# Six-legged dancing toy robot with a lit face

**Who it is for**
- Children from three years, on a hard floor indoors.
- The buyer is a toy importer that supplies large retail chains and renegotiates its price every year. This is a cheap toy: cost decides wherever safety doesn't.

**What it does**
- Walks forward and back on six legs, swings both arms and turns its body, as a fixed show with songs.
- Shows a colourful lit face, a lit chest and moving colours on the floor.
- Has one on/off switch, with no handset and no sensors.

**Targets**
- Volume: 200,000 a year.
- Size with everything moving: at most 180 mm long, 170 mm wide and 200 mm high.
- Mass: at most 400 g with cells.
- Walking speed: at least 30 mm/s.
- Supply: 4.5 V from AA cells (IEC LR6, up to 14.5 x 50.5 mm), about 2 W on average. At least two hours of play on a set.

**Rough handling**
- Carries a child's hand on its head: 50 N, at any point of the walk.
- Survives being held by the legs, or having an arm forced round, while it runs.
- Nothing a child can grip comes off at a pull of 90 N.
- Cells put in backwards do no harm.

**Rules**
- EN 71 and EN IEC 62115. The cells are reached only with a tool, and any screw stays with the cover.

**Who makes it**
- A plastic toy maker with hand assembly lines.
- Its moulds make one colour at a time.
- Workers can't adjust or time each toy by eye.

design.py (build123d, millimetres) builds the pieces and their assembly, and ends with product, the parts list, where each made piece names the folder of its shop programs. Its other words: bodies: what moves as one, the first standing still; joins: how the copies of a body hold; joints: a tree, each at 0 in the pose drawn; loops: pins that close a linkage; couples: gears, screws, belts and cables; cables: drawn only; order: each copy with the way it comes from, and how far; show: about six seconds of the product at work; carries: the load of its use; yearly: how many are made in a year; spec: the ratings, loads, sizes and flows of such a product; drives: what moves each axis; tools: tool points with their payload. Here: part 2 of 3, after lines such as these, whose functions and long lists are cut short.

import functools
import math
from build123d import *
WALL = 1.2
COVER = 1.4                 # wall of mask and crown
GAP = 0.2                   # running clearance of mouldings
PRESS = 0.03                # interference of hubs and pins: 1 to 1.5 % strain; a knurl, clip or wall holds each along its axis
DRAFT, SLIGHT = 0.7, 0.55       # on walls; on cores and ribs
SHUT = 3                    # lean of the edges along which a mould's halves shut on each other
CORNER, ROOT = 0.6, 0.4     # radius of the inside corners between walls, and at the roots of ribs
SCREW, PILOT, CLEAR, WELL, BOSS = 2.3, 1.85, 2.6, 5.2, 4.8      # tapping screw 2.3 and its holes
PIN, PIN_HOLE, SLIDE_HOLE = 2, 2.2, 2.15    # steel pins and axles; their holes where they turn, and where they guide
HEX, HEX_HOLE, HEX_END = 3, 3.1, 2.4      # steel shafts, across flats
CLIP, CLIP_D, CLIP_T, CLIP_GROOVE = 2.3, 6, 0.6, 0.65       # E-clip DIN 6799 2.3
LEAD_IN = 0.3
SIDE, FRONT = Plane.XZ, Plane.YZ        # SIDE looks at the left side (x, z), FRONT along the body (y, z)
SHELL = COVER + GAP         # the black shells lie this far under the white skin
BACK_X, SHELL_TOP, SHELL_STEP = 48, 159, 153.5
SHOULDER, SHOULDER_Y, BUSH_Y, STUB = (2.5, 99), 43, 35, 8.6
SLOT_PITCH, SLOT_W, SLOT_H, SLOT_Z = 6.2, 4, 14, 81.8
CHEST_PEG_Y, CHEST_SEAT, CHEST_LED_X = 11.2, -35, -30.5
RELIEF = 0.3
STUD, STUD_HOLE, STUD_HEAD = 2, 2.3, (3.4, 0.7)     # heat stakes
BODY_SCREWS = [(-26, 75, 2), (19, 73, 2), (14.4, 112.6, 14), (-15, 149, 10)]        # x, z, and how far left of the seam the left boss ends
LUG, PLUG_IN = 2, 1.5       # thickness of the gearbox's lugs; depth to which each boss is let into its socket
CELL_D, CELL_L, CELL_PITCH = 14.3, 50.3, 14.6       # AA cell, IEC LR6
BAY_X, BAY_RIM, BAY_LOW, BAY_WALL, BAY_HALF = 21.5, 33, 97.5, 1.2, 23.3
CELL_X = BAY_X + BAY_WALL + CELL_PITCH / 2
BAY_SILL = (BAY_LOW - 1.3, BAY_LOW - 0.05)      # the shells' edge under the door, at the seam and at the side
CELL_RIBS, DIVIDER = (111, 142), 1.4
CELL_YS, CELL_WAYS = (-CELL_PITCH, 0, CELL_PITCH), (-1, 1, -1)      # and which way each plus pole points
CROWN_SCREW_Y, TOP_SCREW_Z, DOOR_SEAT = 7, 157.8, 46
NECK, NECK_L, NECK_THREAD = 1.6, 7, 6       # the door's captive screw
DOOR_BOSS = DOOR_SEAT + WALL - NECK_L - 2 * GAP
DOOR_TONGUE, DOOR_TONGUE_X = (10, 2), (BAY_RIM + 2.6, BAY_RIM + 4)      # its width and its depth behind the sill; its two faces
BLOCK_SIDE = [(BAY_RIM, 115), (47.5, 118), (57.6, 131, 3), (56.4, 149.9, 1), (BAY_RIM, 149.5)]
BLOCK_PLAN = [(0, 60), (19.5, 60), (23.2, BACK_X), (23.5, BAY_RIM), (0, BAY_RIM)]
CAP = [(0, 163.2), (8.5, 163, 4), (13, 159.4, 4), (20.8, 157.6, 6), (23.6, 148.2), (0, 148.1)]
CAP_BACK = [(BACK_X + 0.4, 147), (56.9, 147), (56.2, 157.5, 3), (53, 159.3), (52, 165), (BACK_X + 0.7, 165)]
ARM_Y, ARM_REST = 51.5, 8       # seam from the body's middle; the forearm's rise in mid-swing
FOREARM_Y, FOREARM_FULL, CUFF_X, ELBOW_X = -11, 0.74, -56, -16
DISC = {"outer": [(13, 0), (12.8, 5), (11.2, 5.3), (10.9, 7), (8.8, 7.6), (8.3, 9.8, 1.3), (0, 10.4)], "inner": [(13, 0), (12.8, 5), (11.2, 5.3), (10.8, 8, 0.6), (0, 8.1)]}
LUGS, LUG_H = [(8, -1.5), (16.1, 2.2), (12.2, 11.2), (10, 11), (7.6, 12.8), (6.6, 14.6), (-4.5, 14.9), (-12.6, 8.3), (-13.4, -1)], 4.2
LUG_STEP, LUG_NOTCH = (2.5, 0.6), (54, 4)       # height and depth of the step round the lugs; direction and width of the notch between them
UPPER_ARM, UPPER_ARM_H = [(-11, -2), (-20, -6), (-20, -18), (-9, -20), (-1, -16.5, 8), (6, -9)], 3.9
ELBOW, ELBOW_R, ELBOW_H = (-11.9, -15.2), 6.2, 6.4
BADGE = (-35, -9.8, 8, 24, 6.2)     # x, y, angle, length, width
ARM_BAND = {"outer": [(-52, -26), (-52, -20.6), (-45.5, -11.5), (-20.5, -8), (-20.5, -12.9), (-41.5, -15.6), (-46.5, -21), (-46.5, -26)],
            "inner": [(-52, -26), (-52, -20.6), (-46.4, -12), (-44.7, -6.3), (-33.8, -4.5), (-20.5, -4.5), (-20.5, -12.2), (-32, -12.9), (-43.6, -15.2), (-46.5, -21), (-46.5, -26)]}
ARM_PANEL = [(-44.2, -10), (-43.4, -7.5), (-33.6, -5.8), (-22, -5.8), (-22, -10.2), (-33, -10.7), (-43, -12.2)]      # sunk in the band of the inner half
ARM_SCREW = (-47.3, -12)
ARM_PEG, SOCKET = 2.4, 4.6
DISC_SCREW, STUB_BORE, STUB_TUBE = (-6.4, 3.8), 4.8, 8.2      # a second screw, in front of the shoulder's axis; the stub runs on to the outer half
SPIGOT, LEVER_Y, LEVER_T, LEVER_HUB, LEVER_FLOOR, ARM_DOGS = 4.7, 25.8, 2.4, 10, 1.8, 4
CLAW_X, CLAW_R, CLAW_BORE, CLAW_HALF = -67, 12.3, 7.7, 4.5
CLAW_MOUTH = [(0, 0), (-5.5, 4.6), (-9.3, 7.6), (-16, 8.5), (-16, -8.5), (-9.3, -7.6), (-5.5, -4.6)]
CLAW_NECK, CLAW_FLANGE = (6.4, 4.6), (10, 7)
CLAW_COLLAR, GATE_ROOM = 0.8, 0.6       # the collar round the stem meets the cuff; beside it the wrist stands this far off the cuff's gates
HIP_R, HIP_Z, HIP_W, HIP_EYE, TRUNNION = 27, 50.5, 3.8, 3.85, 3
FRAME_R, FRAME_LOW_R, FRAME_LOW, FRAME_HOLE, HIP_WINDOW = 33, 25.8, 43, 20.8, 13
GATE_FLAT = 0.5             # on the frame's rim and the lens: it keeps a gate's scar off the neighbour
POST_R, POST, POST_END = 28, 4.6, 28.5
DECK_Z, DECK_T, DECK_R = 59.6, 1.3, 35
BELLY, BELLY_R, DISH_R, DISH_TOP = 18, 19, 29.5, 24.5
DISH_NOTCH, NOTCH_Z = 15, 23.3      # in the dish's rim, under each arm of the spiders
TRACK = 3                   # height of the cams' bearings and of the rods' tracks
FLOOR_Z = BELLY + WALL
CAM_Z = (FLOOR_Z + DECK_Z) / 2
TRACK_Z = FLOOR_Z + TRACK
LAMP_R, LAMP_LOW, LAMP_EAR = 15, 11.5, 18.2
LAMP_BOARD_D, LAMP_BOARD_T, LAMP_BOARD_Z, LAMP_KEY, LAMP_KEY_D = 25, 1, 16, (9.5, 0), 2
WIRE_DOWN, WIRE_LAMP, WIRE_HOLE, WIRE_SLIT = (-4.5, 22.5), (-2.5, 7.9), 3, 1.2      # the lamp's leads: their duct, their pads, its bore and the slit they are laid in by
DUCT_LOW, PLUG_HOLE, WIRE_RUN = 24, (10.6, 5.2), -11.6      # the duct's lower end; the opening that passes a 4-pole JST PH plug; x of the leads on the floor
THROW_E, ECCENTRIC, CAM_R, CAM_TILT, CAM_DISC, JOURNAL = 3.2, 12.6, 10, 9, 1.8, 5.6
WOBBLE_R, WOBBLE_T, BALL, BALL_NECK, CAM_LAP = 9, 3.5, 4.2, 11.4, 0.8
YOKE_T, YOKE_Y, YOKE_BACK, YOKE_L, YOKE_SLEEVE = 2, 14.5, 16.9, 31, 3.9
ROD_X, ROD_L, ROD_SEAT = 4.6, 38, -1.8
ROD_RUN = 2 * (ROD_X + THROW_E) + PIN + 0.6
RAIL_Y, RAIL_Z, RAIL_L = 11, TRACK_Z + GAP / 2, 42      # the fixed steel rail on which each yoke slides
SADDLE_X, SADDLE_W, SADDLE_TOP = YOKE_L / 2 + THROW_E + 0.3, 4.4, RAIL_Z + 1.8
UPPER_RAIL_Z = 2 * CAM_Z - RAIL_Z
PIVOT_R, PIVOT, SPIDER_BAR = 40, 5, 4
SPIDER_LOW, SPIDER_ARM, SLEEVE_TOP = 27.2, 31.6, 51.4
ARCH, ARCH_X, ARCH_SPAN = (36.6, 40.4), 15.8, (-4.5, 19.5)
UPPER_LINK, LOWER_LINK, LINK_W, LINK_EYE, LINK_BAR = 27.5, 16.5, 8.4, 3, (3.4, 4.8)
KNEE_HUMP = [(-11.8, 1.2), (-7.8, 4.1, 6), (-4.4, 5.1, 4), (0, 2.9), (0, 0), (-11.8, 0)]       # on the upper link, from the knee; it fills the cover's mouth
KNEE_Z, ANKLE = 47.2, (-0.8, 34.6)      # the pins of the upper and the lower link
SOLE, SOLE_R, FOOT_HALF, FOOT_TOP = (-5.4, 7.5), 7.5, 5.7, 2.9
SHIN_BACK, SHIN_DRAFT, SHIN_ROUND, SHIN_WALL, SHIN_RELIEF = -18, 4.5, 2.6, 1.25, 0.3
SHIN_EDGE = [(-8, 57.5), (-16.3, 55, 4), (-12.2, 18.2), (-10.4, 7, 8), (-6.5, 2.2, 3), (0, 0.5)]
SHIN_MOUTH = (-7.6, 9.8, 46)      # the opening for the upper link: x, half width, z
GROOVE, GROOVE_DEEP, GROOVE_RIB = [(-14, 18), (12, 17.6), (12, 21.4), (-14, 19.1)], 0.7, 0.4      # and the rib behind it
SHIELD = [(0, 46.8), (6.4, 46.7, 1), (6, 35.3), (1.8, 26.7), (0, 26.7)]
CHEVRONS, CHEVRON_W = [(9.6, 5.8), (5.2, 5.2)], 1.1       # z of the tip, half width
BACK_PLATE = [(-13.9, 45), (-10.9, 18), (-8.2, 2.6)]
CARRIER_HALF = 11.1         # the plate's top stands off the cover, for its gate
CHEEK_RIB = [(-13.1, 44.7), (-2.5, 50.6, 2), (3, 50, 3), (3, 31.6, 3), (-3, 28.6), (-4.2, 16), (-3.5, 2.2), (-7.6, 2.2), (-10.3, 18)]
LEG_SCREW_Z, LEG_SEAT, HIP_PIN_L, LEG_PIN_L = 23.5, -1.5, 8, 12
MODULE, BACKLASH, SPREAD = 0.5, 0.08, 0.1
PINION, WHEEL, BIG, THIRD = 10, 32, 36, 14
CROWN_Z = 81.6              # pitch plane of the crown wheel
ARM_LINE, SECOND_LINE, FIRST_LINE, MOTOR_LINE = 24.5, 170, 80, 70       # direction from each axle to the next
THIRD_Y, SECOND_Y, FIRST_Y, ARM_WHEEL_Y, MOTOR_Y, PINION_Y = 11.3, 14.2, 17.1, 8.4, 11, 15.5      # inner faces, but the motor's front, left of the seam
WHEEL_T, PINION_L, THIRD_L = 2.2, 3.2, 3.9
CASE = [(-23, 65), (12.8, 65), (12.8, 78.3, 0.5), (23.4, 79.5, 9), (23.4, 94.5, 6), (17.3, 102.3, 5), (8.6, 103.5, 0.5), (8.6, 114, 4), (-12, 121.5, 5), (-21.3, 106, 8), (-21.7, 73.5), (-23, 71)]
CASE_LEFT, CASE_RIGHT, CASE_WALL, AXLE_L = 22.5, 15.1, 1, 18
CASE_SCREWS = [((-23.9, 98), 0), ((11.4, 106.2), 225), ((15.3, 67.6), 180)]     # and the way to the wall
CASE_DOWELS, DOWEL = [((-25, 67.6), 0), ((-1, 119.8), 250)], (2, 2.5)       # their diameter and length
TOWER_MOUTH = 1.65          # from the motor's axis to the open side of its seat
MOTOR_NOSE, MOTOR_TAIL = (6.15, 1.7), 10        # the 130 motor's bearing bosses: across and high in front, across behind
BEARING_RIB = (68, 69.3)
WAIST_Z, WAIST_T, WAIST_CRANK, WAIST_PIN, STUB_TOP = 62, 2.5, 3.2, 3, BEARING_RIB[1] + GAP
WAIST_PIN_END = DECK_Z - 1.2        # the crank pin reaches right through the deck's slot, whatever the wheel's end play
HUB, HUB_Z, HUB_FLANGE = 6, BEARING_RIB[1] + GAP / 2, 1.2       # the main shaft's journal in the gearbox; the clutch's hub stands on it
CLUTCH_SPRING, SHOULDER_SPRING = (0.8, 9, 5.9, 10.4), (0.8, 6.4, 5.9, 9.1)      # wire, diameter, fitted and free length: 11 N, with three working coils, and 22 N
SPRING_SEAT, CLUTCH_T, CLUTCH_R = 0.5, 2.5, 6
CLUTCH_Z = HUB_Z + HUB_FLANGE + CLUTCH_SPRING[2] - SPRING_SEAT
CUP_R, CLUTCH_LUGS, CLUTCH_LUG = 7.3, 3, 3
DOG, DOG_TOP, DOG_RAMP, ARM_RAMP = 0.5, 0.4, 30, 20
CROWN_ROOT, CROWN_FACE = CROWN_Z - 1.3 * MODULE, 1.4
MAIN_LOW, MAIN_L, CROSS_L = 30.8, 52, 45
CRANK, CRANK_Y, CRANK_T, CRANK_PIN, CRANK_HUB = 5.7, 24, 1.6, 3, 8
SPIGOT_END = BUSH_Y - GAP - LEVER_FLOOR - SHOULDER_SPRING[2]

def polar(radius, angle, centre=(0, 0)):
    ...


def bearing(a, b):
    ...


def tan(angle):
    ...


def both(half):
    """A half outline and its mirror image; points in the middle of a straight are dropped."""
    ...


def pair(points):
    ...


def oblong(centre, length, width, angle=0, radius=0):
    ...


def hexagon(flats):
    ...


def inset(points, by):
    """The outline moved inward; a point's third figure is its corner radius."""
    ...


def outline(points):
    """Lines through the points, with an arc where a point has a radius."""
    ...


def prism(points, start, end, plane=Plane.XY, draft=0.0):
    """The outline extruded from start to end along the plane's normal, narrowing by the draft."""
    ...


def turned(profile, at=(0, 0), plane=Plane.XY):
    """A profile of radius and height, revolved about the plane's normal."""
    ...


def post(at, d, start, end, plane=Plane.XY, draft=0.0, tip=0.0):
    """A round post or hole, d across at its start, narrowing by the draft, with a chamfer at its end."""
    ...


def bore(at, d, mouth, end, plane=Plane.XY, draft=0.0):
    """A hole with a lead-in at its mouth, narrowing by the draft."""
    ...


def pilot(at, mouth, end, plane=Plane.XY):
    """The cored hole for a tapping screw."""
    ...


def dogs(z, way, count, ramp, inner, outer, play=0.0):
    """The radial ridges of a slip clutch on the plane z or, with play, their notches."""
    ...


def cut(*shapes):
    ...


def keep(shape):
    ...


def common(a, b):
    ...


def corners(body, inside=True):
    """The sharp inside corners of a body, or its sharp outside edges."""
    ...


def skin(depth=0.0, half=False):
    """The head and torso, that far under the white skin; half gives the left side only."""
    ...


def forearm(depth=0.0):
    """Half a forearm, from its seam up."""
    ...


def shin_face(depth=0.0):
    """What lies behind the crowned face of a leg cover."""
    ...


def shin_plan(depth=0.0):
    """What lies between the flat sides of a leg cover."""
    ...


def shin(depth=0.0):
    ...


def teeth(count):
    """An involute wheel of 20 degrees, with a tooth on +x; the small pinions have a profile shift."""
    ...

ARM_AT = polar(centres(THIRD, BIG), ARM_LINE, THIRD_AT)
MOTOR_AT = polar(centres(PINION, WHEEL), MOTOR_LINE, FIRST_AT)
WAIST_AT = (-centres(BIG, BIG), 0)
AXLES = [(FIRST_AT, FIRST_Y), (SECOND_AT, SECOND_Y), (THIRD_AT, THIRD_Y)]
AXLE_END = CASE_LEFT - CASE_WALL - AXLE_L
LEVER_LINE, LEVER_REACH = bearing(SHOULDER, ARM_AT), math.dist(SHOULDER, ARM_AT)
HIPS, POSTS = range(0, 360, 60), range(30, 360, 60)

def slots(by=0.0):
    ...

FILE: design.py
def make_chest_window():
    with BuildPart() as window:
        add(common(skin(COVER + 0.1), prism(oblong((0, SLOT_Z), 2 * CHEST_PEG_Y + 4.8, SLOT_H + 2, radius=2), -50, -25, FRONT)))
        add(common(skin(0.3), Compound([prism(slot, -50, -25, FRONT) for slot in slots(0.15)])))
        add(common(skin(-0.2), Compound([prism(slot, -50, -25, FRONT) for slot in slots(0.9)])))
        cut(skin(COVER + 1.3))
        add(common(skin(COVER + 0.7), post((0, SLOT_Z), 5.4, CHEST_LED_X - 1, -45, FRONT, -DRAFT)))     # socket for the LED
        cut(bore((0, SLOT_Z), 3.1, CHEST_LED_X - 1, CHEST_LED_X - 7.5, FRONT))
        add(common(skin(COVER + 0.7), Compound([post(at, 4.2, CHEST_SEAT, -45, FRONT) for at in pair([(CHEST_PEG_Y, SLOT_Z)])])))     # seats of the stakes
        cut(*(post(at, STUD_HOLE, -50, -25, FRONT) for at in pair([(CHEST_PEG_Y, SLOT_Z)])))
    return window.part


# ---------------------------------------------------------------- Battery bay but for the door
def door_parts(depth):
    """The door's apron and its block, that far under their surface."""
    mouth = BAY_RIM + GAP - 3 * depth
    apron = inset(both([(0, 148), (BAY_HALF + 0.2, 148), (BAY_HALF + 0.2, BAY_SILL[1] + 0.25), (0, BAY_SILL[0] + 0.25)]), depth)
    side = [(mouth - 1 if x < BAY_RIM + 5 else x, z, r and max(r, CORNER + 0.1)) for x, z, r in inset(BLOCK_SIDE, depth)]
    plan = [(mouth if x < BAY_RIM + 5 else x, y, r) for y, x, r in inset(both(BLOCK_PLAN), depth)]
    return [common(skin(SHELL + depth), prism(apron, mouth, 62, FRONT, 1)), common(prism(side, -30, 30, SIDE), prism(plan, 110, 155))]


def door_body(depth):
    with BuildPart() as body:
        add(door_parts(depth))
    return body.part


def cap_body(depth):
    back = [(x if x > BACK_X + 3 else x - 3 * depth, z, r) for x, z, r in inset(CAP_BACK, depth)]
    return common(prism(inset(both(CAP), depth), BACK_X - 4, 60, FRONT, 6), prism(back, -30, 30, SIDE))


def door_well():
    return post((0, TOP_SCREW_Z), WELL - 0.4, DOOR_SEAT + WALL, 62, FRONT, -DRAFT)


def door_tube():
    return post((0, TOP_SCREW_Z), CLEAR, DOOR_SEAT, DOOR_BOSS, FRONT, -SLIGHT)


def door_throat():
    """Opens the block's top for the cells, and into the cap."""
    return [prism(oblong((0, 150.3), 2 * (BAY_HALF - BAY_WALL), 7.4), BAY_RIM - 1, BACK_X + 0.3, FRONT, DRAFT), prism(oblong((0, 149.5), 37, 5.4), BACK_X, 54.6, FRONT, DRAFT)]


def make_battery_door():
    rooms = [room.solid() for room in (*door_parts(BAY_WALL), cap_body(BAY_WALL))]
    width, depth = DOOR_TONGUE
    with BuildPart() as door:
        add([door_body(0), cap_body(0)])
        for room in rooms:              # each is rounded but for its mouth
            mouth = room.bounding_box().min.X + 1.5
            cut(room.fillet(CORNER, corners(room, inside=False).filter_by(lambda edge: edge.center().X > mouth)))
        cut(*door_throat())
        add(common(post((0, TOP_SCREW_Z), WELL + 1.8, DOOR_SEAT, 60, FRONT, -DRAFT), prism([(40, 149), *inset(CAP_BACK, 0.5)[1:-1], (40, 165)], -10, 10, SIDE)))
        add(post((0, TOP_SCREW_Z), BOSS + 0.2, DOOR_SEAT, DOOR_BOSS, FRONT, SLIGHT))      # the screw's thread backs into this tube, and doesn't pass the hole behind it
        cut(door_well(), post((0, TOP_SCREW_Z), NECK + 1.5 * GAP, DOOR_SEAT, 60, FRONT), door_tube())
        for z in CELL_RIBS:             # ribs that keep the cells down
            add(common(prism(oblong((0, z), 2 * CELL_PITCH + 3, 1), CELL_X + CELL_D / 2 + GAP, 60, FRONT, -SLIGHT), door_body(BAY_WALL / 2)))
            fillet(door.edges().filter_by(lambda edge: abs(edge.center().Z - z) < 1 and abs(edge.center().Y) < CELL_PITCH and edge.center().X > CELL_X + CELL_D / 2 + 1), ROOT)
        add(prism(oblong((0, BAY_SILL[0] + (BAY_WALL - depth) / 2), width, BAY_WALL + depth), *DOOR_TONGUE_X, FRONT))       # tongue behind the shells' edge
        cut(*(post((CELL_X, y), CELL_D + 2 * GAP, BAY_SILL[0], BAY_LOW + 5) for y in CELL_YS[::2]))        # its floor passes the outer cells as the tongue is hooked in
    return door.part


# ---------------------------------------------------------------- Arms
def arm_body(kind, depth):
    """Half an arm, that far under its surface."""
    disc = [(r and r - depth, z and z - depth) for r, z, *_ in DISC[kind]] if depth else DISC[kind]
    strut = oblong(polar(13, bearing((0, 0), ELBOW)), 12, 5.6, bearing((0, 0), ELBOW))
    with BuildPart() as body:
        add(turned([(0, 0), *disc]))
        add([prism(inset(LUGS, depth), 0, LUG_STEP[0] - depth, draft=3), prism(inset(LUGS, depth + LUG_STEP[1]), 0, LUG_H - depth, draft=3)])
        add(prism(inset(UPPER_ARM, depth), 0, UPPER_ARM_H - depth, draft=3))
        add(prism(inset(strut, depth), 0, ELBOW_H - 0.5 - depth, draft=3))
        add(post(ELBOW, 2 * (ELBOW_R - depth), 0, ELBOW_H - depth, draft=2, tip=0.5))
        add(forearm(depth))
    return body.part


def wrist_notch():
    return prism(oblong((CUFF_X, FOREARM_Y), 5, CLAW_NECK[0] + GAP), -1, (CLAW_NECK[1] + GAP) / 2)


def arm_wells():
    return [post(at, WELL - 0.4, WALL, 14, draft=-DRAFT) for at in (ARM_SCREW, DISC_SCREW)]


@functools.cache
def arm_half(kind):
    """The outer or inner half of an arm, from its seam up."""
    stub_end, spigot_end = ARM_Y - BUSH_Y + GAP, ARM_Y - SPIGOT_END
    disc = turned([(0, 0), *((r and r - WALL / 2, z and z - WALL / 2) for r, z, *_ in DISC[kind])])
    x, y, angle, length, width = BADGE
    with BuildPart() as half:
        add(arm_body(kind, 0))
        band = prism(ARM_BAND[kind], 0, 14)
        add(common(forearm(-RELIEF), band - prism(ARM_PANEL, 0, 14) if kind == "inner" else band))
        cut(prism(oblong(polar(15, LUG_NOTCH[0]), 6, LUG_NOTCH[1], LUG_NOTCH[0]), LUG_H - RELIEF, LUG_H + 1) - turned([(0, 0), *DISC[kind]]))
        cut(post(ELBOW, 7.6, ELBOW_H + 1, ELBOW_H - RELIEF, draft=20))
        if kind == "outer":
            add(common(forearm(-RELIEF - GAP), prism(oblong((x, y), length, width, angle, width / 2 - 0.05), 3, 14)))
        cut(arm_body(kind, WALL))
        cut(wrist_notch())
        if kind == "outer":             # bosses and pegs
            add([common(post(ARM_SCREW, BOSS, 0, 14, draft=-DRAFT), forearm(WALL / 2)), common(post(DISC_SCREW, BOSS, 0, 14, draft=-DRAFT), disc)])
            cut(pilot(ARM_SCREW, 0, 9), pilot(DISC_SCREW, 0, 5.6))
            add([post(ELBOW, 3.4, 0, ELBOW_H - 1, draft=-DRAFT), post(ELBOW, ARM_PEG, 0, -3.5, tip=LEAD_IN), post((0, 0), STUB_BORE - GAP / 2, STUB_TUBE + 1.2, STUB_TUBE - 2.5, tip=LEAD_IN)])
            cut(post((0, 0), STUB_BORE - 2.4, STUB_TUBE - 2.5, STUB_TUBE + 0.8, draft=DRAFT))
        else:
            add([common(post(ARM_SCREW, WELL + 2, 0, 14, draft=-DRAFT), forearm(WALL / 2)), common(post(DISC_SCREW, WELL + 3.2, 0, 14, draft=-DRAFT), disc)])
            add(post(ELBOW, SOCKET, 0, ELBOW_H - 1, draft=-DRAFT))      # socket, and the stub with its dogs and spigot
            add([post((0, 0), STUB - GAP, 7.2, -STUB_TUBE, draft=DRAFT), post((0, 0), STUB + 0.1, 7, stub_end, draft=DRAFT), post((0, 0), SPIGOT, stub_end, spigot_end, draft=SLIGHT)])
            add([Rot(0, 0, LEVER_LINE + ARM_REST) * dog for dog in dogs(stub_end, 1, ARM_DOGS, ARM_RAMP, SPIGOT / 2 - 0.6, STUB / 2 - 0.5)])
            cut(*arm_wells(), *(post(at, CLEAR, -1, 3) for at in (ARM_SCREW, DISC_SCREW)), bore(ELBOW, ARM_PEG + GAP / 2, 0, 4.4))
            cut(bore((0, 0), STUB_BORE, -STUB_TUBE, stub_end - 2, draft=SLIGHT), pilot((0, 0), spigot_end, 10))
    return half.part


def make_left_outer_arm():
    with BuildPart() as arm:
        add(arm_half("outer"))
    return arm.part


def make_left_inner_arm():
    with BuildPart() as arm:
        add(arm_half("inner").mirror(Plane.XY))
    return arm.part


def make_right_outer_arm():
    with BuildPart() as arm:
        add(arm_half("outer").mirror(Plane.XY))
    return arm.part


def make_right_inner_arm():
    with BuildPart() as arm:
        add(arm_half("inner"))
    return arm.part


def make_claw():
    wrist, back, ribs = CUFF_X - CLAW_X - GAP, CUFF_X - CLAW_X - GATE_ROOM, (4.2, 0.6, 1.2)
    with BuildPart() as half:
        add(turned([(CLAW_BORE, 0), (CLAW_R, 0), (CLAW_R - 0.15, CLAW_HALF, 0.4), (CLAW_BORE + 0.15, CLAW_HALF, 0.4)]))
        cut(prism(CLAW_MOUTH, 0, 6, draft=-1.5), prism(oblong((back + 3, 0), 6, 20), 0, 6, draft=-1.5))
        for start in (60, -124):        # each finger is cored from both faces
            cut(Rot(0, 0, start) * Solid.revolve(Face(Plane.XZ * outline([(CLAW_BORE + 1.25, 1.8), (CLAW_R - 1.25, 1.8), (CLAW_R - 1.1, 5), (CLAW_BORE + 1.1, 5)])), 64, Axis.Z))
        for side in (1, -1):
            add(prism(oblong(polar(10.1, side * 48), 3.8, 1.8, side * 48), 0, CLAW_HALF + 0.9, draft=2))
        add(prism(oblong((wrist + 1, 0), 3, CLAW_NECK[0]), 0, CLAW_NECK[1] / 2, draft=DRAFT))        # stem
        add(prism(oblong((wrist - 0.5, 0), 1, CLAW_NECK[0] + 2 * CLAW_COLLAR), 0, CLAW_NECK[1] / 2 + CLAW_COLLAR, draft=DRAFT))
        add(prism(oblong((wrist + 2 * GAP + WALL + 0.8, 0), 1.6, CLAW_FLANGE[0]), 0, CLAW_FLANGE[1] / 2, draft=DRAFT))
    with BuildPart() as claw:
        add([half.part, half.part.mirror(Plane.XY)])
        add(Rot(17, 0, 0) * turned([(0, 2.2), (5.4, 2.8, 0.6), (7.6, 7, 4), (7.9, back - 0.1), (0, back + 0.2)], plane=FRONT))
        for side in (1, -1):            # the wrist is cored between ribs
            pocket = [(ribs[0], side * ribs[1]), (back - ribs[2], side * ribs[1]), (back - ribs[2], side * 4.8, 1), (ribs[0], side * 3.3, 1)]
            cut(prism(pocket, 1.2, 9, draft=-DRAFT), prism(pocket, -1.2, -9, draft=-DRAFT))
    return claw.part


def spring_pocket():
    return post((0, 0), SHOULDER_SPRING[1] + 1, -1, SPIGOT_END + SHOULDER_SPRING[2] - LEVER_Y, draft=SLIGHT)


def make_shoulder_lever():
    """A spring in its hub draws the arm's dogs into its notches; they slip at 0.056 N m, nine times what the arm's weight and swing ask."""
    hub = BUSH_Y - GAP - LEVER_Y
    with BuildPart() as lever:
        with BuildSketch():
            with Locations((LEVER_REACH / 2 + CRANK / 2, 0)):
                SlotCenterToCenter(LEVER_REACH + CRANK, CRANK_PIN + 4)
            with Locations((LEVER_REACH, 0)):
                SlotCenterToCenter(2 * CRANK + GAP, CRANK_PIN + GAP, mode=Mode.SUBTRACT)
        extrude(amount=LEVER_T)
        add(post((0, 0), LEVER_HUB, 0, hub, draft=SLIGHT))
        cut(spring_pocket(), post((0, 0), SPIGOT + GAP, 0, hub), *dogs(hub, -1, ARM_DOGS, ARM_RAMP, 1.6, LEVER_HUB, GAP / 4))
    return lever.part


# ---------------------------------------------------------------- Legs
def cover_trims():
    """What is cut away behind a leg cover; each widens toward the hip."""
    x, half, z = SHIN_MOUTH
    return [prism([(SHIN_EDGE[0][0], 70), *SHIN_EDGE, (SHIN_EDGE[-1][0], -20), (-40, -20), (-40, 70)], -20, 20, SIDE),
            prism(oblong((0, z + 15), 2 * half + 1.6, 30), -25, x, FRONT, SHUT),
            prism(both([(0, FOOT_TOP + 0.1, 12), (FOOT_HALF + 0.4, FOOT_TOP + 1.5, 0.4), (FOOT_HALF + 0.4, -10), (0, -10)]), -25, 12, FRONT, DRAFT)]


def make_leg_cover():
    chevrons = [both([(0, z), (half, z + 0.85 * half), (half, z + 0.85 * half + CHEVRON_W), (0, z + CHEVRON_W)]) for z, half in CHEVRONS]
    with BuildPart() as cover:
        add(shin())
        cut(prism(GROOVE, -20, 20, SIDE) - shin(GROOVE_DEEP))
        add(common(shin_face(-RELIEF), prism(both(SHIELD), 4, 12, FRONT) - prism(inset(both(SHIELD), 1.9), 4, 12, FRONT)))
        cut(Compound([prism(c, -4, 12, FRONT) for c in chevrons]) - shin_face(SHIN_RELIEF))
        cut(shin(SHIN_WALL) - (prism(inset(GROOVE, -0.8), -20, 20, SIDE) - shin(SHIN_WALL + GROOVE_RIB)))
        cut(*cover_trims())
        add(common(post((0, LEG_SCREW_Z), BOSS, LEG_SEAT, 12, FRONT, -DRAFT), shin_face(WALL / 2)))
        cut(pilot((0, LEG_SCREW_Z), LEG_SEAT, 6.8, FRONT))
    return cover.part


def leg_pins(d):
    return [post(at, d, -20, 20, SIDE) for at in ((0, KNEE_Z), ANKLE)]


def leg_well():
    return post((0, LEG_SCREW_Z), WELL, LEG_SEAT - WALL, -20, FRONT, -DRAFT)


def make_leg_carrier():
    plate, channel = [*BACK_PLATE, *[(x + WALL, z + (0.1 if z < 5 else -0.1 * (z > 40))) for x, z in BACK_PLATE[::-1]]], LINK_W + GAP
    with BuildPart() as cheeks:
        add(prism(CHEEK_RIB, -8, 8, SIDE))
        cut(prism(oblong((0, 30), channel - 0.2, 2 * (30 - FOOT_TOP + 1)), -15, 8, FRONT, -DRAFT))
        keep(prism(both([(0, 55), (FOOT_HALF + 0.1, 55), (FOOT_HALF + 0.1, 9), (FOOT_HALF - 0.7, 1), (0, 1)]), -15, 8, FRONT, DRAFT))
        pad = turned([(0, -FOOT_HALF), (SOLE_R - 0.9, -FOOT_HALF + 0.2, 1.8), (SOLE_R + 0.15, 0, 9), (SOLE_R - 0.9, FOOT_HALF - 0.2, 1.8), (0, FOOT_HALF)], SOLE, SIDE)
        add(common(pad, prism([(-9.2, -1), (3, -1), (3, FOOT_TOP - 0.2), (-9.2, FOOT_TOP, 1)], -8, 8, SIDE)))
    with BuildPart() as carrier:
        add(common(prism(plate, -CARRIER_HALF, CARRIER_HALF, SIDE), shin_plan(SHIN_WALL + GAP)))
        cut(prism(oblong((0, GROOVE[0][1] + 0.8), 30, 5), -15, 0, FRONT) - shin_plan(SHIN_WALL + GROOVE_RIB + GAP))
        cut(prism(oblong((0, 40), channel, 2 * (40 - LEG_SCREW_Z - 5.5)), -20, 0, FRONT))
        add(cheeks.part)
        roots = corners(carrier.part).filter_by(lambda edge: edge.length > 5 and edge.center().Z > FOOT_TOP + 1)      # of the cheeks: outside all the way up, inside as far as the plate goes
        fillet(roots.filter_by(lambda edge: abs(edge.center().Y) > channel / 2 + GAP or edge.center().Z < LEG_SCREW_Z + 1), CORNER)
        add(post((0, LEG_SCREW_Z), 9.2, -10.9, LEG_SEAT, FRONT, DRAFT))
        cut(leg_well(), post((0, LEG_SCREW_Z), CLEAR, -5, 0, FRONT), *leg_pins(PIN - PRESS))
    return carrier.part


def make_hip_block():
    with BuildPart() as block:
        with BuildSketch():
            RectangleRounded(2 * LINK_EYE, 2 * HIP_EYE, 1)
        extrude(amount=HIP_W / 2, both=True)
        add([post((0, 0), TRUNNION, 0, HIP_EYE + 2.5, SIDE, tip=LEAD_IN), post((0, 0), TRUNNION, 0, -HIP_EYE - 3.5, SIDE, tip=LEAD_IN)])
        cut(bore((0, 0), PIN - PRESS, HIP_W / 2, -HIP_W))
    return block.part


def link_holes(*places):
    return [post((x, 0), PIN_HOLE, -12, 12, SIDE) for x in places]


def make_upper_link():
    hump = [(UPPER_LINK + x, *rest) for x, *rest in KNEE_HUMP]
    with BuildPart() as link:
        with BuildSketch(SIDE):
            with Locations((0, 0), (UPPER_LINK, 0)):
                Circle(LINK_EYE)
            with Locations((UPPER_LINK / 2, 0)):
                Rectangle(UPPER_LINK, 3.8)
        extrude(amount=LINK_W / 2, both=True)
        add(common(prism(hump, -LINK_W, LINK_W, SIDE), prism(oblong((UPPER_LINK, 0), 30, LINK_W), 0, 7, draft=1)))
        Box(2 * LINK_EYE + 2, HIP_W + 1.5 * GAP, 10, mode=Mode.SUBTRACT)
        hollow = [(5, -3), (5, 0.6), (hump[0][0] + 1.2, 0.6), *inset(hump, WALL)[1:3], (UPPER_LINK, 1.4), (UPPER_LINK, -3)]        # cored from below
        cut(common(prism(hollow, -LINK_W, LINK_W, SIDE), prism(oblong((UPPER_LINK / 2 + 1, 0), UPPER_LINK - 9.5, LINK_W - 2.6), -2, 7, draft=1)))
        cut(*link_holes(0, UPPER_LINK))
    return link.part


def make_lower_link():
    half = ANKLE[1] - SPIDER_ARM - GAP / 2
    with BuildPart() as link:
        Cylinder(3.9, 2 * half)
        with Locations((LOWER_LINK / 2, 0)):
            Box(LOWER_LINK, *LINK_BAR)
        add(post((LOWER_LINK, 0), 2 * LINK_EYE, -LINK_W / 2, LINK_W / 2, SIDE))
        add(post((0, 0), PIVOT, -half, SPIDER_LOW - GAP / 2 - ANKLE[1], draft=DRAFT, tip=LEAD_IN))
        cut(post((0, 0), PILOT, -10, half - 1), *link_holes(LOWER_LINK))
    return link.part


# ---------------------------------------------------------------- Chassis
def frame_cone(depth):
    cone = turned([(0, FRAME_LOW + depth), (FRAME_LOW_R - depth * 0.7, FRAME_LOW + depth), (FRAME_R - depth, DECK_Z - 2.3 + depth / 4), (FRAME_R - depth, DECK_Z + depth), (0, DECK_Z + depth)])
    flat = FRAME_R - GATE_FLAT - depth
    return cone - prism([(flat + (z - DECK_Z) * tan(SLIGHT), z) for z in (DECK_Z - 6, DECK_Z + 2)] + [(40, DECK_Z + 2), (40, DECK_Z - 6)], -10, 10, FRONT)


def hip_window(angle):
    return prism(oblong(polar(HIP_R + 3, angle), 13, HIP_WINDOW, angle), DECK_Z + 1, FRAME_LOW - 1, draft=1)


def wire_slit(length, turn, start, end, draft=0.0):
    """The slit through which the lamp's leads are laid in from the side: outward, or turned toward the shaft."""
    angle = bearing((0, 0), WIRE_DOWN) + turn
    return prism(oblong(polar(length / 2, angle, WIRE_DOWN), length, WIRE_SLIT, angle), start, end, draft=draft)


def rail_seat(y, z):
    return post((y, z), PIN + 0.05, -RAIL_L / 2 - GAP / 2, RAIL_L / 2 + GAP / 2, FRONT)


def rail_mouth(y, z, top):
    """Opens a rail's seat upward, with a lead-in."""
    half = (PIN + 0.05) / 2
    mouth = both([(0, z), (half, z), (half, top - LEAD_IN), (half + 2 * LEAD_IN, top + LEAD_IN), (0, top + LEAD_IN)])
    return prism([(y + u, v) for u, v in mouth], -RAIL_L / 2 - GAP / 2, RAIL_L / 2 + GAP / 2, FRONT)


def make_leg_frame():
    seat, floor, saddle = HIP_Z - HIP_EYE - GAP / 2, FRAME_LOW + WALL, UPPER_RAIL_Z + PIN / 2 - GAP / 2
    with BuildPart() as frame:
        add(frame_cone(0))
        for angle in POSTS:
            add(post(polar(POST_R, angle), POST, POST_END, DECK_Z - 4, draft=-DRAFT))
        cut(frame_cone(WALL))
        for angle in POSTS[::2]:        # columns for the deck's screws
            add(common(post(polar(POST_R, angle), POST, DECK_Z, FRAME_LOW + 1, draft=-DRAFT), frame_cone(WALL / 2)))
        for side, angle in ((1, POSTS[0]), (-1, POSTS[2])):     # saddles of the upper rail, each tied to a column
            add(prism(oblong((side * (SADDLE_X + 0.75), RAIL_Y), 1.5, SADDLE_W), floor - GAP, saddle, draft=SLIGHT))
            add(common(beam([(side * (SADDLE_X + 0.9), RAIL_Y - 0.8), polar(POST_R, angle)], 1.6, floor - GAP, saddle), frame_cone(WALL / 2)))
        cut(rail_seat(RAIL_Y, UPPER_RAIL_Z), rail_mouth(RAIL_Y, UPPER_RAIL_Z, saddle))
        for angle in HIPS:
            cut(hip_window(angle))
            add(prism([(*p[:2], 2.6 * (0 < k < 3)) for k, p in enumerate(oblong(polar(HIP_R - 0.8, angle), 7.6, 6, angle))], FRAME_LOW, seat, draft=1))
            cut(bore(polar(HIP_R, angle), TRUNNION + GAP, seat, FRAME_LOW - 1))
        cut(post((0, 0), 2 * FRAME_HOLE, FRAME_LOW - 1, floor + 1))
        add(post(WIRE_DOWN, WIRE_HOLE + 2.2, DUCT_LOW, floor, draft=-SLIGHT))       # the duct keeps the lamp's leads off the spiders and out of reach
        cut(post(WIRE_DOWN, WIRE_HOLE - GAP, floor, DUCT_LOW, draft=-SLIGHT), wire_slit(4, 180, floor, DUCT_LOW, -SLIGHT))
        cut(*(pilot(polar(POST_R, angle), DECK_Z, DECK_Z - 9) for angle in POSTS[::2]))
        cut(*(pilot(polar(POST_R, angle), POST_END, FRAME_LOW + (0 if angle in POSTS[::2] else 3)) for angle in POSTS))
    return frame.part


@functools.cache
def tracks():
    """A cam's bearing, and the track for the free ends of a yoke's rods, on a floor at z = 0."""
    with BuildPart() as walls:
        with BuildSketch():
            Circle(4.2)
            Rectangle(2 * CAM_R + 6, 1.2)
            with Locations((0, YOKE_Y)):
                Rectangle(ROD_RUN + 2.4, PIN_HOLE + 2.4)
                Rectangle(ROD_RUN, PIN_HOLE, mode=Mode.SUBTRACT)
        extrude(amount=TRACK)
        cut(bore((0, 0), JOURNAL + GAP, TRACK, -1), prism(oblong((0, YOKE_Y), ROD_RUN + 1, PIN_HOLE + 1), TRACK, TRACK - 0.6, draft=45))
    return walls.part


def make_deck():
    top, slot = DECK_Z + DECK_T, (2 * WAIST_CRANK + 0.4, WAIST_PIN + GAP)
    with BuildPart() as deck:
        with BuildSketch(Plane.XY.offset(DECK_Z)):
            Circle(DECK_R)
            with Locations(WAIST_AT):
                SlotCenterToCenter(*slot, mode=Mode.SUBTRACT)
            with Locations([polar(POST_R, angle) for angle in POSTS[::2]]):
                Circle(CLEAR / 2, mode=Mode.SUBTRACT)
            with Locations(WIRE_DOWN):
                Circle(WIRE_HOLE / 2, mode=Mode.SUBTRACT)
        extrude(amount=DECK_T)
        cut(bore((0, 0), HEX + 1.2, top, DECK_Z), wire_slit(DECK_R, 0, DECK_Z, top))
        cut(prism(oblong(WAIST_AT, sum(slot) + 2 * LEAD_IN, slot[1] + 2 * LEAD_IN, radius=slot[1] / 2 + LEAD_IN - 0.01), top, top - 2 * LEAD_IN, draft=45))
        add(Pos(0, 0, DECK_Z) * Rot(180, 0, 0) * tracks())
        for angle in HIPS:
            add(post(polar(HIP_R, angle), 5.8, DECK_Z, HIP_Z + HIP_EYE + GAP / 2, draft=1))
            cut(bore(polar(HIP_R, angle), TRUNNION + GAP + 0.03, HIP_Z + HIP_EYE + GAP / 2, DECK_Z, draft=SLIGHT))
        for at in pair([(SADDLE_X + 1, RAIL_Y)]):       # pads that keep the upper rail in its saddles
            add(prism(oblong(at, 1.6, 3), DECK_Z, UPPER_RAIL_Z + PIN / 2 + 0.03, draft=SLIGHT))
        for angle in POSTS[1::2]:       # pilots inside the frame's rim
            add(prism(oblong(polar(FRAME_R - WALL - 0.8 - GATE_FLAT * (angle == 90), angle), 1.3, 3, angle), DECK_Z, DECK_Z - 1.6))
    return deck.part


def plate_wells():
    return [post(polar(POST_R, angle), WELL - 0.3, POST_END - WALL, BELLY - 1, draft=-DRAFT) for angle in POSTS]


def on_dish(block):
    return common(block, turned([(0, BELLY + WALL / 2), (BELLY_R + 2, BELLY + WALL / 2), (DISH_R, DISH_TOP - 1), (DISH_R, POST_END), (0, POST_END)]))


def saddles(top):
    """The seats of the lower rail; their tops are heat-staked over its ends."""
    return [on_dish(prism(oblong(at, 4.2, SADDLE_W), BELLY, top, draft=SLIGHT)) for at in pair([(SADDLE_X + 2.05, -RAIL_Y)])]

def make_bottom_plate():
    dish = [(0, BELLY), (BELLY_R + 2, BELLY), (DISH_R, DISH_TOP - 1.6), (DISH_R, DISH_TOP), (DISH_R - 1.2, DISH_TOP), (DISH_R - 1.3, DISH_TOP - 0.8), (BELLY_R + 1.8, FLOOR_Z), (0, FLOOR_Z)]
    with BuildPart() as plate:
        add(turned(dish))
        cut(*(prism(oblong(polar(DISH_R - 2, angle), 8, DISH_NOTCH, angle), NOTCH_Z, DISH_TOP + 1, draft=-15) for angle in HIPS))
        add(Pos(0, 0, FLOOR_Z) * tracks())
        add(saddles(SADDLE_TOP))
        add(on_dish(prism(oblong((WIRE_RUN - 1.7, YOKE_Y - 1), 1.2, 6), BELLY, TRACK_Z)))      # the lamp's leads are pressed in between this rib and the track
        for angle in POSTS:
            at = polar(POST_R, angle)
            add(common(post(at, 7.4, BELLY, POST_END + 2.4, draft=DRAFT), turned([*dish[:2], (DISH_R + 4, DISH_TOP + 0.7), (DISH_R + 4, 40), (0, 40)])))
            cut(bore(at, POST + GAP, POST_END + 2.4, POST_END), post(at, CLEAR, BELLY, POST_END))
        cut(*plate_wells(), rail_seat(-RAIL_Y, RAIL_Z))
        for x in (-LAMP_EAR, LAMP_EAR):     # for the dome's screws
            add(post((x, 0), BOSS, FLOOR_Z, NOTCH_Z, draft=DRAFT))
            cut(pilot((x, 0), BELLY, DISH_TOP))
        cut(prism(oblong((0, WIRE_LAMP[1]), *PLUG_HOLE, radius=1), BELLY - 1, FLOOR_Z + 1))
        add(turned([(LAMP_BOARD_D / 2 - 1, BELLY), (LAMP_BOARD_D / 2 - 1, LAMP_BOARD_Z + LAMP_BOARD_T + 0.05), (LAMP_R - 1.5, LAMP_BOARD_Z + LAMP_BOARD_T + 0.05), (LAMP_R - 1.5, BELLY)]))
        add(post(LAMP_KEY, LAMP_KEY_D - GAP, BELLY, LAMP_BOARD_Z, tip=LEAD_IN))     # clocks the lamp board
    return plate.part


def make_lamp_dome():
    ledge = LAMP_BOARD_D / 2 - 0.9
    with BuildPart() as dome:
        with BuildSketch(Plane.XZ):
            with BuildLine():
                Polyline((0, LAMP_LOW), (0, BELLY), (LAMP_R, BELLY), (LAMP_R, LAMP_BOARD_Z - 0.4))
                TangentArc((0, LAMP_LOW), (LAMP_R, LAMP_BOARD_Z - 0.4), tangent=(1, 0))
            make_face()
        revolve()
        with BuildSketch(Plane.XY.offset(BELLY)):
            SlotCenterToCenter(2 * LAMP_EAR, 5.6)
            with Locations((-LAMP_EAR, 0), (LAMP_EAR, 0)):
                Circle(CLEAR / 2, mode=Mode.SUBTRACT)
        extrude(amount=-WALL)
        cut(turned([(0, BELLY), (LAMP_R - 1.3, BELLY), (LAMP_R - 1.3, BELLY - 1.1), (LAMP_BOARD_D / 2 + GAP, BELLY - 1.1), (LAMP_BOARD_D / 2 + GAP, LAMP_BOARD_Z), (0, LAMP_BOARD_Z)]))
        rings = [(ledge, LAMP_BOARD_Z), (ledge - 0.2, 15), (8, 13.8), (3, 12.9)]        # facets that scatter the light
        add(Solid.make_loft([Pos(0, 0, z) * outline([polar(r, 30 * k) for k in range(12)]) for r, z in rings], ruled=True), mode=Mode.SUBTRACT)
    return dome.part


def make_lamp_board():
    with BuildPart() as board:
        with BuildSketch():
            Circle(LAMP_BOARD_D / 2)
            with Locations(LAMP_KEY):
                Circle(LAMP_KEY_D / 2, mode=Mode.SUBTRACT)
        extrude(amount=LAMP_BOARD_T)
    return board.part


# ---------------------------------------------------------------- Gait
def cam_plane(depth=0.0):
    """The slanted face of the lower cam, about the middle of the wobble ring."""
    return Plane((0, 0, 0), z_dir=(-tan(CAM_TILT), 0, 1)).offset(-(WOBBLE_T + GAP) / 2 - depth)


def make_cam():
    """A slanted face cam with its eccentric; the upper one is the same piece, turned over, and the half laps of their hubs time them before the shaft goes in."""
    foot, end, hexagon_end = RAIL_Z - CAM_Z, FLOOR_Z + 0.4 - CAM_Z, -8
    under = lambda depth: prism(oblong((0, 0), 60, 60), 0, -40, cam_plane(depth))
    with BuildPart() as cam:
        add(common(post((0, 0), 2 * CAM_R, -10, 3), under(0)))
        cut(under(CAM_DISC))
        add(common(post((THROW_E, 0), ECCENTRIC - 2 * foot * tan(DRAFT), 0, foot, draft=DRAFT, tip=LEAD_IN), under(CAM_DISC / 2)))
        cut(common(post((THROW_E, 0), ECCENTRIC - 2.6, foot, 0, draft=DRAFT), under(CAM_DISC)))
        add(post((0, 0), JOURNAL + 2 * (CAM_LAP - end) * tan(SLIGHT), CAM_LAP, end, draft=SLIGHT, tip=LEAD_IN))
        cut(prism([(0.05, -CAM_LAP), (0.1, 2 * CAM_LAP), (-JOURNAL, 2 * CAM_LAP), (-JOURNAL, -CAM_LAP)], -JOURNAL, JOURNAL, SIDE))
        cut(prism(hexagon(HEX_HOLE), 1, hexagon_end), post((0, 0), 3.6, hexagon_end, end - 1, draft=-SLIGHT), post((0, 0), 3.6, hexagon_end, hexagon_end + 0.6, draft=30))
        cut(post((0, 0), 3.7, 1, -CAM_LAP), post((0, 0), 3.7, -CAM_LAP, -CAM_LAP - 0.6, draft=35))
    return cam.part


def make_wobble_ring():
    """Rides between the cams and rocks the two spiders up and down in turn. A hand's push on the head passes through its necks: 40 MPa at 50 N on one tripod."""
    waist, half = JOURNAL / 2 + 0.35, WOBBLE_T / 2
    with BuildPart() as ring:
        add(turned([(waist, 0), (waist + half * tan(CAM_TILT + 3), half), (WOBBLE_R, half), (WOBBLE_R, -half), (waist + half * tan(CAM_TILT + 3), -half)]))
        for side in (1, -1):
            add(prism([(side * x, y) for x, y in ((WOBBLE_R - 2, 4.4), (BALL_NECK, half + 0.05), (BALL_NECK, -half - 0.05), (WOBBLE_R - 2, -4.4))], -half, half))
            add(post((0, 0), WOBBLE_T - 0.02, side * (BALL_NECK - 0.1), side * YOKE_Y, FRONT, 7))
            add(Pos(side * YOKE_Y, 0, 0) * Rot(0, 90, 0) * Solid.make_sphere(BALL / 2))
    return ring.part


def yoke_bore(side):
    return bore((-RAIL_Y, 0), SLIDE_HOLE, side * YOKE_L / 2, side * ECCENTRIC / 2, FRONT)


def make_yoke():
    """A fork on two sleeves, whose ends are 31 apart on the rail: it neither pitches under its tripod nor cocks under the eccentric."""
    half, throat, low = (ECCENTRIC + GAP) / 2, RAIL_Y + PIN / 2 + GAP, ROD_SEAT - 0.8
    with BuildPart() as yoke:
        add(prism(both([(0, -throat), (half, -throat), (half, THROW_E + 1.5), (half + 2.6, THROW_E + 1.5, 1.5), (half + 3.4, -2, 6), (YOKE_L / 2 - 2, -RAIL_Y + 0.5),
                        (half + 0.8, -YOKE_BACK, 1), (0, -YOKE_BACK)]), 0, YOKE_T))
        add(prism(both([(0, -throat), (half + 2.6, -throat), (half + 0.4, -YOKE_BACK, 1), (0, -YOKE_BACK)]), 0, low))
        add([post((-RAIL_Y, 0), YOKE_SLEEVE, side * half, side * YOKE_L / 2, FRONT) for side in (1, -1)])
        cut(prism(oblong((0, -YOKE_Y), 2 * ROD_X - 4.4, 2.2), low, YOKE_T - 1.3), yoke_bore(1), yoke_bore(-1))
        cut(*(bore((x, -YOKE_Y), PIN - PRESS, YOKE_T, ROD_SEAT) for x in (-ROD_X, ROD_X)))
    return yoke.part


def beam(path, width, low, high):
    """A drafted bar along a path."""
    ways = list(map(bearing, path, path[1:]))
    bends = [((after - before + 180) % 360 - 180) / 2 for before, after in zip([ways[0], *ways], [*ways, ways[-1]])]
    sides = [[polar(side * width / 2 / math.cos(math.radians(bend)), way + bend + 90, p) for p, way, bend in zip(path, [ways[0], *ways], bends)] for side in (1, -1)]
    return prism(sides[0] + sides[1][::-1], low, high, draft=DRAFT)


def archway():
    foot = SPIDER_LOW - 1
    splay = (ARCH[0] - foot) * tan(SHUT)
    return prism([(ARCH_SPAN[0] - splay, foot), (ARCH_SPAN[0], ARCH[0], 1), (ARCH_SPAN[1], ARCH[0], 1), (ARCH_SPAN[1] + splay, foot)], -22, -10, FRONT)


def guide_windows():
    """The bore for the wobble ring's ball, and the windows that leave each rod an eye at either end."""
    low, high = SPIDER_ARM + 1.5, SLEEVE_TOP - 3
    return [post((0, CAM_Z), BALL + GAP, YOKE_Y - 2.5, YOKE_Y + 6, SIDE),
            *(prism(oblong((x, (low + high) / 2), PIN_HOLE + 0.1, high - low), YOKE_Y - 2.5, YOKE_Y + 6, SIDE, -SLIGHT) for x in (-ROD_X, ROD_X))]


def make_spider():
    """Carries the lower links of three legs; the two spiders are alike and cross each other at their arches."""
    eyes = [polar(PIVOT_R, angle) for angle in HIPS[::2]]
    with BuildPart() as spider:
        add(beam([(ROD_X, -YOKE_Y), (12.5, -12), (17.5, -3), (23, 0), eyes[0]], SPIDER_BAR, SPIDER_LOW, SPIDER_ARM))
        add(beam([(-ROD_X, -YOKE_Y), eyes[2]], SPIDER_BAR, SPIDER_LOW, SPIDER_ARM))
        add(beam([(-ARCH_X, ARCH_SPAN[1] + 1), eyes[1]], SPIDER_BAR, SPIDER_LOW, SPIDER_ARM))
        add(beam([(-ROD_X, -YOKE_Y), (-12, -13), (-ARCH_X, -8), (-ARCH_X, ARCH_SPAN[1] + 4)], SPIDER_BAR, SPIDER_LOW, ARCH[1]))
        cut(archway())
        add(prism(oblong((0, -YOKE_Y), 2 * ROD_X + 5.2, 4.5, radius=1), SPIDER_LOW, SLEEVE_TOP, draft=SLIGHT))
        cut(*guide_windows())
        for at in eyes:
            add(post(at, PIVOT + 3.2, SPIDER_LOW, SPIDER_ARM, draft=DRAFT))
        cut(*(bore(at, PIVOT + GAP, SPIDER_ARM, SPIDER_LOW) for at in eyes))
        cut(*(bore((x, -YOKE_Y), SLIDE_HOLE, mouth, CAM_Z) for x in (-ROD_X, ROD_X) for mouth in (SPIDER_LOW, SLEEVE_TOP)))
    return spider.part


# ---------------------------------------------------------------- Gearbox
def motor_section(by=0.0):
    """The 130 motor's can, 20 across and 15 over its flats, along its own z."""
    with BuildSketch() as can:
        Circle(10 + by)
        Rectangle(15 + 2 * by, 30, mode=Mode.INTERSECT)
    return can.sketch


def case_bevel(depth):
    """Takes the front edge off the deep half, where the shell is close."""
    return prism(inset([(-32, -10), (-12, -30), (-32, -30)], -depth), 60, 130)


def shaft_bores():
    return [post(at, d + GAP, CASE[0][1] - 1, BEARING_RIB[1] + 1) for at, d in (((0, 0), HUB), (WAIST_AT, PIVOT))]


def case_half(depth):
    """A cup from the seam to its floor, drawn to the left, with the bearings of the two upright shafts."""
    floor, (low, high) = depth - CASE_WALL, BEARING_RIB
    off_seam = lambda edge: edge.center().Y < -1
    with BuildPart() as room:
        add(prism(inset(CASE, CASE_WALL), 0, floor, SIDE, DRAFT) - case_bevel(CASE_WALL))
        cut(prism(oblong((0, (low + high) / 2), 60, high - low - 0.2), 0, floor + 0.5, SIDE, -DRAFT))
    with BuildPart() as half:
        add(prism(CASE, 0, depth, SIDE, DRAFT) - case_bevel(0))
        fillet(corners(half.part, inside=False).filter_by(off_seam), 1.5 * CASE_WALL)
        cut(*(side.fillet(CASE_WALL / 2, corners(side, inside=False).filter_by(off_seam)) for side in room.solids()))
        cut(*shaft_bores())
        add(post(ARM_AT, JOURNAL + 2.6, CRANK_Y - GAP, depth - 0.5, SIDE, -DRAFT))
    return half.part


def case_lugs(places, width, end):
    """Lugs for screws or dowels, from the seam to end."""
    lugs = [[(*p[:2], (width / 2 - 0.1) * (k in (0, 3))) for k, p in enumerate(oblong(polar(1.2, way, at), width + 2.4, width, way))] for at, way in places]
    return Compound([prism(lug, 0, end, SIDE, DRAFT) for lug in lugs]) - prism(inset(CASE, 0.7), -10, 10, SIDE)


def pinion_window():
    return post(MOTOR_AT, MOTOR_NOSE[0] + 0.9, MOTOR_Y + MOTOR_NOSE[1] + GAP, CASE_LEFT + 1, SIDE, -SLIGHT)


def lug_sockets():
    return [bore((x, z), BOSS + GAP / 2 + 0.03, LUG + PLUG_IN, LUG, SIDE) for x, z, _ in BODY_SCREWS[:2]]


def tower_mouth(end):
    """Room for the first gear beside the pinion; it widens toward the seam."""
    return prism(oblong(polar(-TOWER_MOUTH - 5, MOTOR_LINE, MOTOR_AT), 10, 14, MOTOR_LINE), MOTOR_Y, end, SIDE, SHUT)


def make_left_case():
    floor = CASE_LEFT - CASE_WALL
    with BuildPart() as tower:          # seats the motor's nose, 6 from the first mesh, and is open only toward the first gear
        add(post(MOTOR_AT, MOTOR_NOSE[0] + 3.2, MOTOR_Y + GAP / 2, floor + 0.5, SIDE, -SLIGHT))
        cut(tower_mouth(floor + 0.5))
    with BuildPart() as case:
        add([case_half(CASE_LEFT), tower.part])
        cut(bore(MOTOR_AT, MOTOR_NOSE[0] + GAP / 4, MOTOR_Y + GAP / 2, floor, SIDE), pinion_window())
        for at, y in AXLES:
            add(post(at, 4.2, y + WHEEL_T + GAP, floor + 0.5, SIDE, -DRAFT))
            cut(bore(at, PIN + 0.04 + 2 * (floor - y - WHEEL_T - GAP) * tan(SLIGHT), y + WHEEL_T + GAP, floor, SIDE, SLIGHT))
        add([case_lugs(CASE_SCREWS, BOSS, 7), case_lugs(CASE_DOWELS, 2 * DOWEL[0], DOWEL[1])])
        for x, z, end in BODY_SCREWS[:2]:       # each lug has a socket for the left shell's boss, and a spigot for the right shell's well
            add(prism(oblong((x + math.copysign(1.5, -x), z), 10, 7, radius=1.5), 0, LUG, SIDE, DRAFT) - prism(inset(CASE, 0.6), -1, 5, SIDE))
            add([post((x, z), BOSS + 2, LUG, LUG + PLUG_IN, SIDE, DRAFT) - prism(inset(CASE, 0.6), -1, 5, SIDE), post((x, z), BOSS, 0, -PLUG_IN, SIDE, tip=LEAD_IN)])
            cut(post((x, z), CLEAR, -5, 5, SIDE))
        cut(*lug_sockets(), *(bore(at, DOWEL[0] + 0.06, 0, 5, SIDE) for at, _ in CASE_DOWELS))
        cut(*(pilot(at, 0, 7.5, SIDE) for at, _ in CASE_SCREWS), bore(ARM_AT, JOURNAL + GAP, CRANK_Y - GAP, 10, SIDE))
    return case.part


def pillar_cores():
    return [post(at, 2.1, -CASE_RIGHT - 1, AXLE_END - 1.5, SIDE, SLIGHT) for at, _ in AXLES]


def make_right_case():
    floor, motor = CASE_RIGHT - CASE_WALL, Plane(SIDE.location * Location((*MOTOR_AT, 0), (0, 0, MOTOR_LINE)))
    with BuildPart() as case:
        add(case_half(CASE_RIGHT).mirror(SIDE))
        for (at, y), pinion in zip(AXLES, (PINION_L, PINION_L, THIRD_L)):      # pillars that carry the axles and keep the gears in place
            add(post(at, 4, y - pinion - GAP, -floor - 0.5, SIDE, -SLIGHT))
            cut(bore(at, PIN + GAP, y - pinion - GAP, AXLE_END - 0.1, SIDE, SLIGHT))
        cut(*pillar_cores())
        add(prism(oblong((-8.2, 0), 1.2, 9), 5, -floor - 0.5, motor, -DRAFT) - prism(oblong((0, 0), 15.1, 30), -floor - 0.5, 6, motor, -SLIGHT))      # cradle for the motor
        for turn, start, end in ((0, 7.75, 10.2), (90, 10.25, 11.7), (270, 10.25, 11.55)):
            add(prism(oblong(polar((start + end) / 2, turn), end - start, 1.3 if turn == 0 else 4, turn), -0.2, -floor - 0.5, motor, -SLIGHT))
        cut(prism(oblong((0, 0), MOTOR_TAIL + GAP / 2, 17, radius=3), -floor + 1, -CASE_RIGHT - 1, motor))
        add([case_lugs(CASE_SCREWS, BOSS, -LUG), case_lugs(CASE_DOWELS, 2 * DOWEL[0], -LUG)])
        add([post(at, DOWEL[0], 0, DOWEL[1], SIDE, tip=LEAD_IN) for at, _ in CASE_DOWELS])
        cut(*(post(at, CLEAR, 1, -5, SIDE) for at, _ in CASE_SCREWS), bore(ARM_AT, JOURNAL + GAP + 0.08, GAP - CRANK_Y, -13, SIDE, SLIGHT))
    return case.part


def make_motor_pinion():
    with BuildPart() as pinion:
        extrude(teeth(PINION), 5, dir=(0, 0, 1))
        cut(bore((0, 0), PIN - PRESS, 0, 5))
    return pinion.part


def compound_gear(wheel, pinion, length):
    with BuildPart() as gear:
        extrude(teeth(wheel), WHEEL_T, dir=(0, 0, 1))
        extrude(teeth(pinion), length, dir=(0, 0, -1))
        cut(bore((0, 0), PIN + 0.1, WHEEL_T, -length))
    return gear.part


def make_reduction_gear():
    return compound_gear(WHEEL, PINION, PINION_L)


def make_third_gear():
    return compound_gear(BIG, THIRD, THIRD_L)


def make_crown_wheel():
    pitch, foot = MODULE * BIG / 2, CLUTCH_Z + CLUTCH_T - CROWN_Z
    root, flank = CROWN_ROOT - CROWN_Z, tan(22)
    with BuildPart() as wheel:
        add(post((0, 0), 2 * (pitch + CROWN_FACE - 0.1), foot, root))
        with BuildSketch(FRONT.offset(pitch - 0.2)) as tooth:
            Polygon((-0.29 + root * flank, root), (0.29 - root * flank, root), (0.29 - 0.4 * flank, 0.4), (-0.29 + 0.4 * flank, 0.4), align=None)
        one = extrude(tooth.sketch, CROWN_FACE, dir=(1, 0, 0), mode=Mode.PRIVATE)
        with PolarLocations(0, BIG):
            add(one)
        cut(*dogs(foot, 1, 6, DOG_RAMP, CLIP_D / 2 + GAP, CLUTCH_R, GAP / 4), bore((0, 0), 3.6, foot, 1))
    return wheel.part


def clutch_lugs(width, low, high, draft=0.0):
    return [prism(oblong(polar(CUP_R - 1, angle), 3, width, angle), low, high, draft=draft) for angle in range(0, 360, 360 // CLUTCH_LUGS)]


def make_clutch():
    """Its lugs slide in the slots of the hub, clear of the shaft. Greased, it slips at about 0.05 N m, a little above the walking peak of 0.04; dry, at 0.1 at most, under half of the motor's stall."""
    with BuildPart() as clutch:
        add([post((0, 0), 2 * CLUTCH_R, 0, CLUTCH_T), *clutch_lugs(CLUTCH_LUG, 0, CLUTCH_T - DOG - GAP)])
        keep(post((0, 0), 2 * CUP_R, 0, CLUTCH_T))
        add(dogs(CLUTCH_T, 1, 6, DOG_RAMP, CLIP_D / 2 + 2.5 * GAP, CLUTCH_R - 0.4))
        cut(post((0, 0), CLUTCH_SPRING[1] + GAP, 0, SPRING_SEAT), bore((0, 0), 3.7, SPRING_SEAT, CLUTCH_T), post((0, 0), CLIP_D + 2 * GAP, CLUTCH_T, CLUTCH_T - CLIP_T - GAP))
    return clutch.part


def make_clutch_hub():
    """Pressed on 6 mm of the hexagon; its flange seats the spring and carries the shaft on the gearbox's rib, and its slotted cup takes the clutch's lugs."""
    clutch, inner = CLUTCH_Z - HUB_Z, CLUTCH_R + GAP
    rim = clutch + CLUTCH_T - DOG - GAP / 2
    with BuildPart() as hub:
        add(turned([(0, 0), (CUP_R + 0.1, 0), (CUP_R, rim), (inner + LEAD_IN, rim), (inner, rim - LEAD_IN), (inner - 0.07, HUB_FLANGE), (0, HUB_FLANGE)]))
        add(post((0, 0), HUB + 0.4, HUB_FLANGE, clutch - GAP, draft=SLIGHT, tip=LEAD_IN))
        cut(*clutch_lugs(CLUTCH_LUG + GAP, clutch - DOG - 1.5 * GAP, rim), *clutch_lugs(CLUTCH_LUG + GAP, rim - LEAD_IN, rim, -45))
        cut(prism(hexagon(HEX - PRESS), -1, 12), post((0, 0), 4, clutch - GAP, clutch - GAP - 2 * LEAD_IN, draft=40))
    return hub.part


def make_clutch_spring():
    return coil(*CLUTCH_SPRING[:3])


def make_shoulder_spring():
    return coil(*SHOULDER_SPRING[:3])


def coil(wire, d, length):
    with BuildPart() as spring:
        with BuildSketch():
            Circle(d / 2)
            Circle(d / 2 - wire, mode=Mode.SUBTRACT)
        extrude(amount=length)
    return spring.part


def make_waist_driver():
    with BuildPart() as gear:
        extrude(teeth(BIG), WAIST_T, dir=(0, 0, 1))
        add([post((0, 0), HUB + 0.05, WAIST_T, HUB_Z - WAIST_Z, draft=SLIGHT), post((0, 0), HUB + 2.5, WAIST_T, CASE[0][1] - GAP - WAIST_Z)])
        cut(prism(hexagon(HEX - PRESS), -1, 12), post((0, 0), 4, HUB_Z - WAIST_Z, HUB_Z - WAIST_Z - 2 * LEAD_IN, draft=40))
    return gear.part


def make_waist_wheel():
    """A flanged screw in its stub hangs it on the gearbox's rib."""
    top, deck = STUB_TOP - WAIST_Z, DECK_Z + DECK_T + GAP / 2 - WAIST_Z
    with BuildPart() as gear:
        extrude(teeth(BIG), WAIST_T, dir=(0, 0, 1))
        add(post((0, 0), PIVOT + 0.1, WAIST_T, top, draft=DRAFT, tip=LEAD_IN))
        add(post((0, 0), 13, 0, deck))
        add(post((WAIST_CRANK, 0), WAIST_PIN, deck, WAIST_PIN_END - WAIST_Z, tip=LEAD_IN))
        cut(pilot((0, 0), top, deck), turned([(3.6, WAIST_T), (3.7, 1), (6.4, 1), (6.5, WAIST_T)]))
    return gear.part


def make_arm_wheel():
    with BuildPart() as gear:
        extrude(teeth(BIG), WHEEL_T, dir=(0, 0, 1))
        add(post((0, 0), 5.4, WHEEL_T, CRANK_Y - CRANK_HUB - GAP - ARM_WHEEL_Y, draft=DRAFT))
        cut(prism(hexagon(HEX - PRESS), -1, 12), post((0, 0), 4, 0, 2 * LEAD_IN, draft=40))
    return gear.part


def make_arm_crank():
    with BuildPart() as crank:
        with BuildSketch():
            Circle(4.4)
            with Locations((CRANK / 2, 0)):
                SlotCenterToCenter(CRANK, 4.6)
        extrude(amount=CRANK_T)
        add(post((0, 0), JOURNAL + 0.05, 0, -CRANK_HUB, draft=0.55, tip=LEAD_IN))
        add(post((CRANK, 0), CRANK_PIN, CRANK_T, CRANK_T + LEVER_T + 0.2, tip=LEAD_IN))
        cut(prism(hexagon(HEX - PRESS), -CRANK_HUB, CROSS_L / 2 - CRANK_Y))
    return crank.part
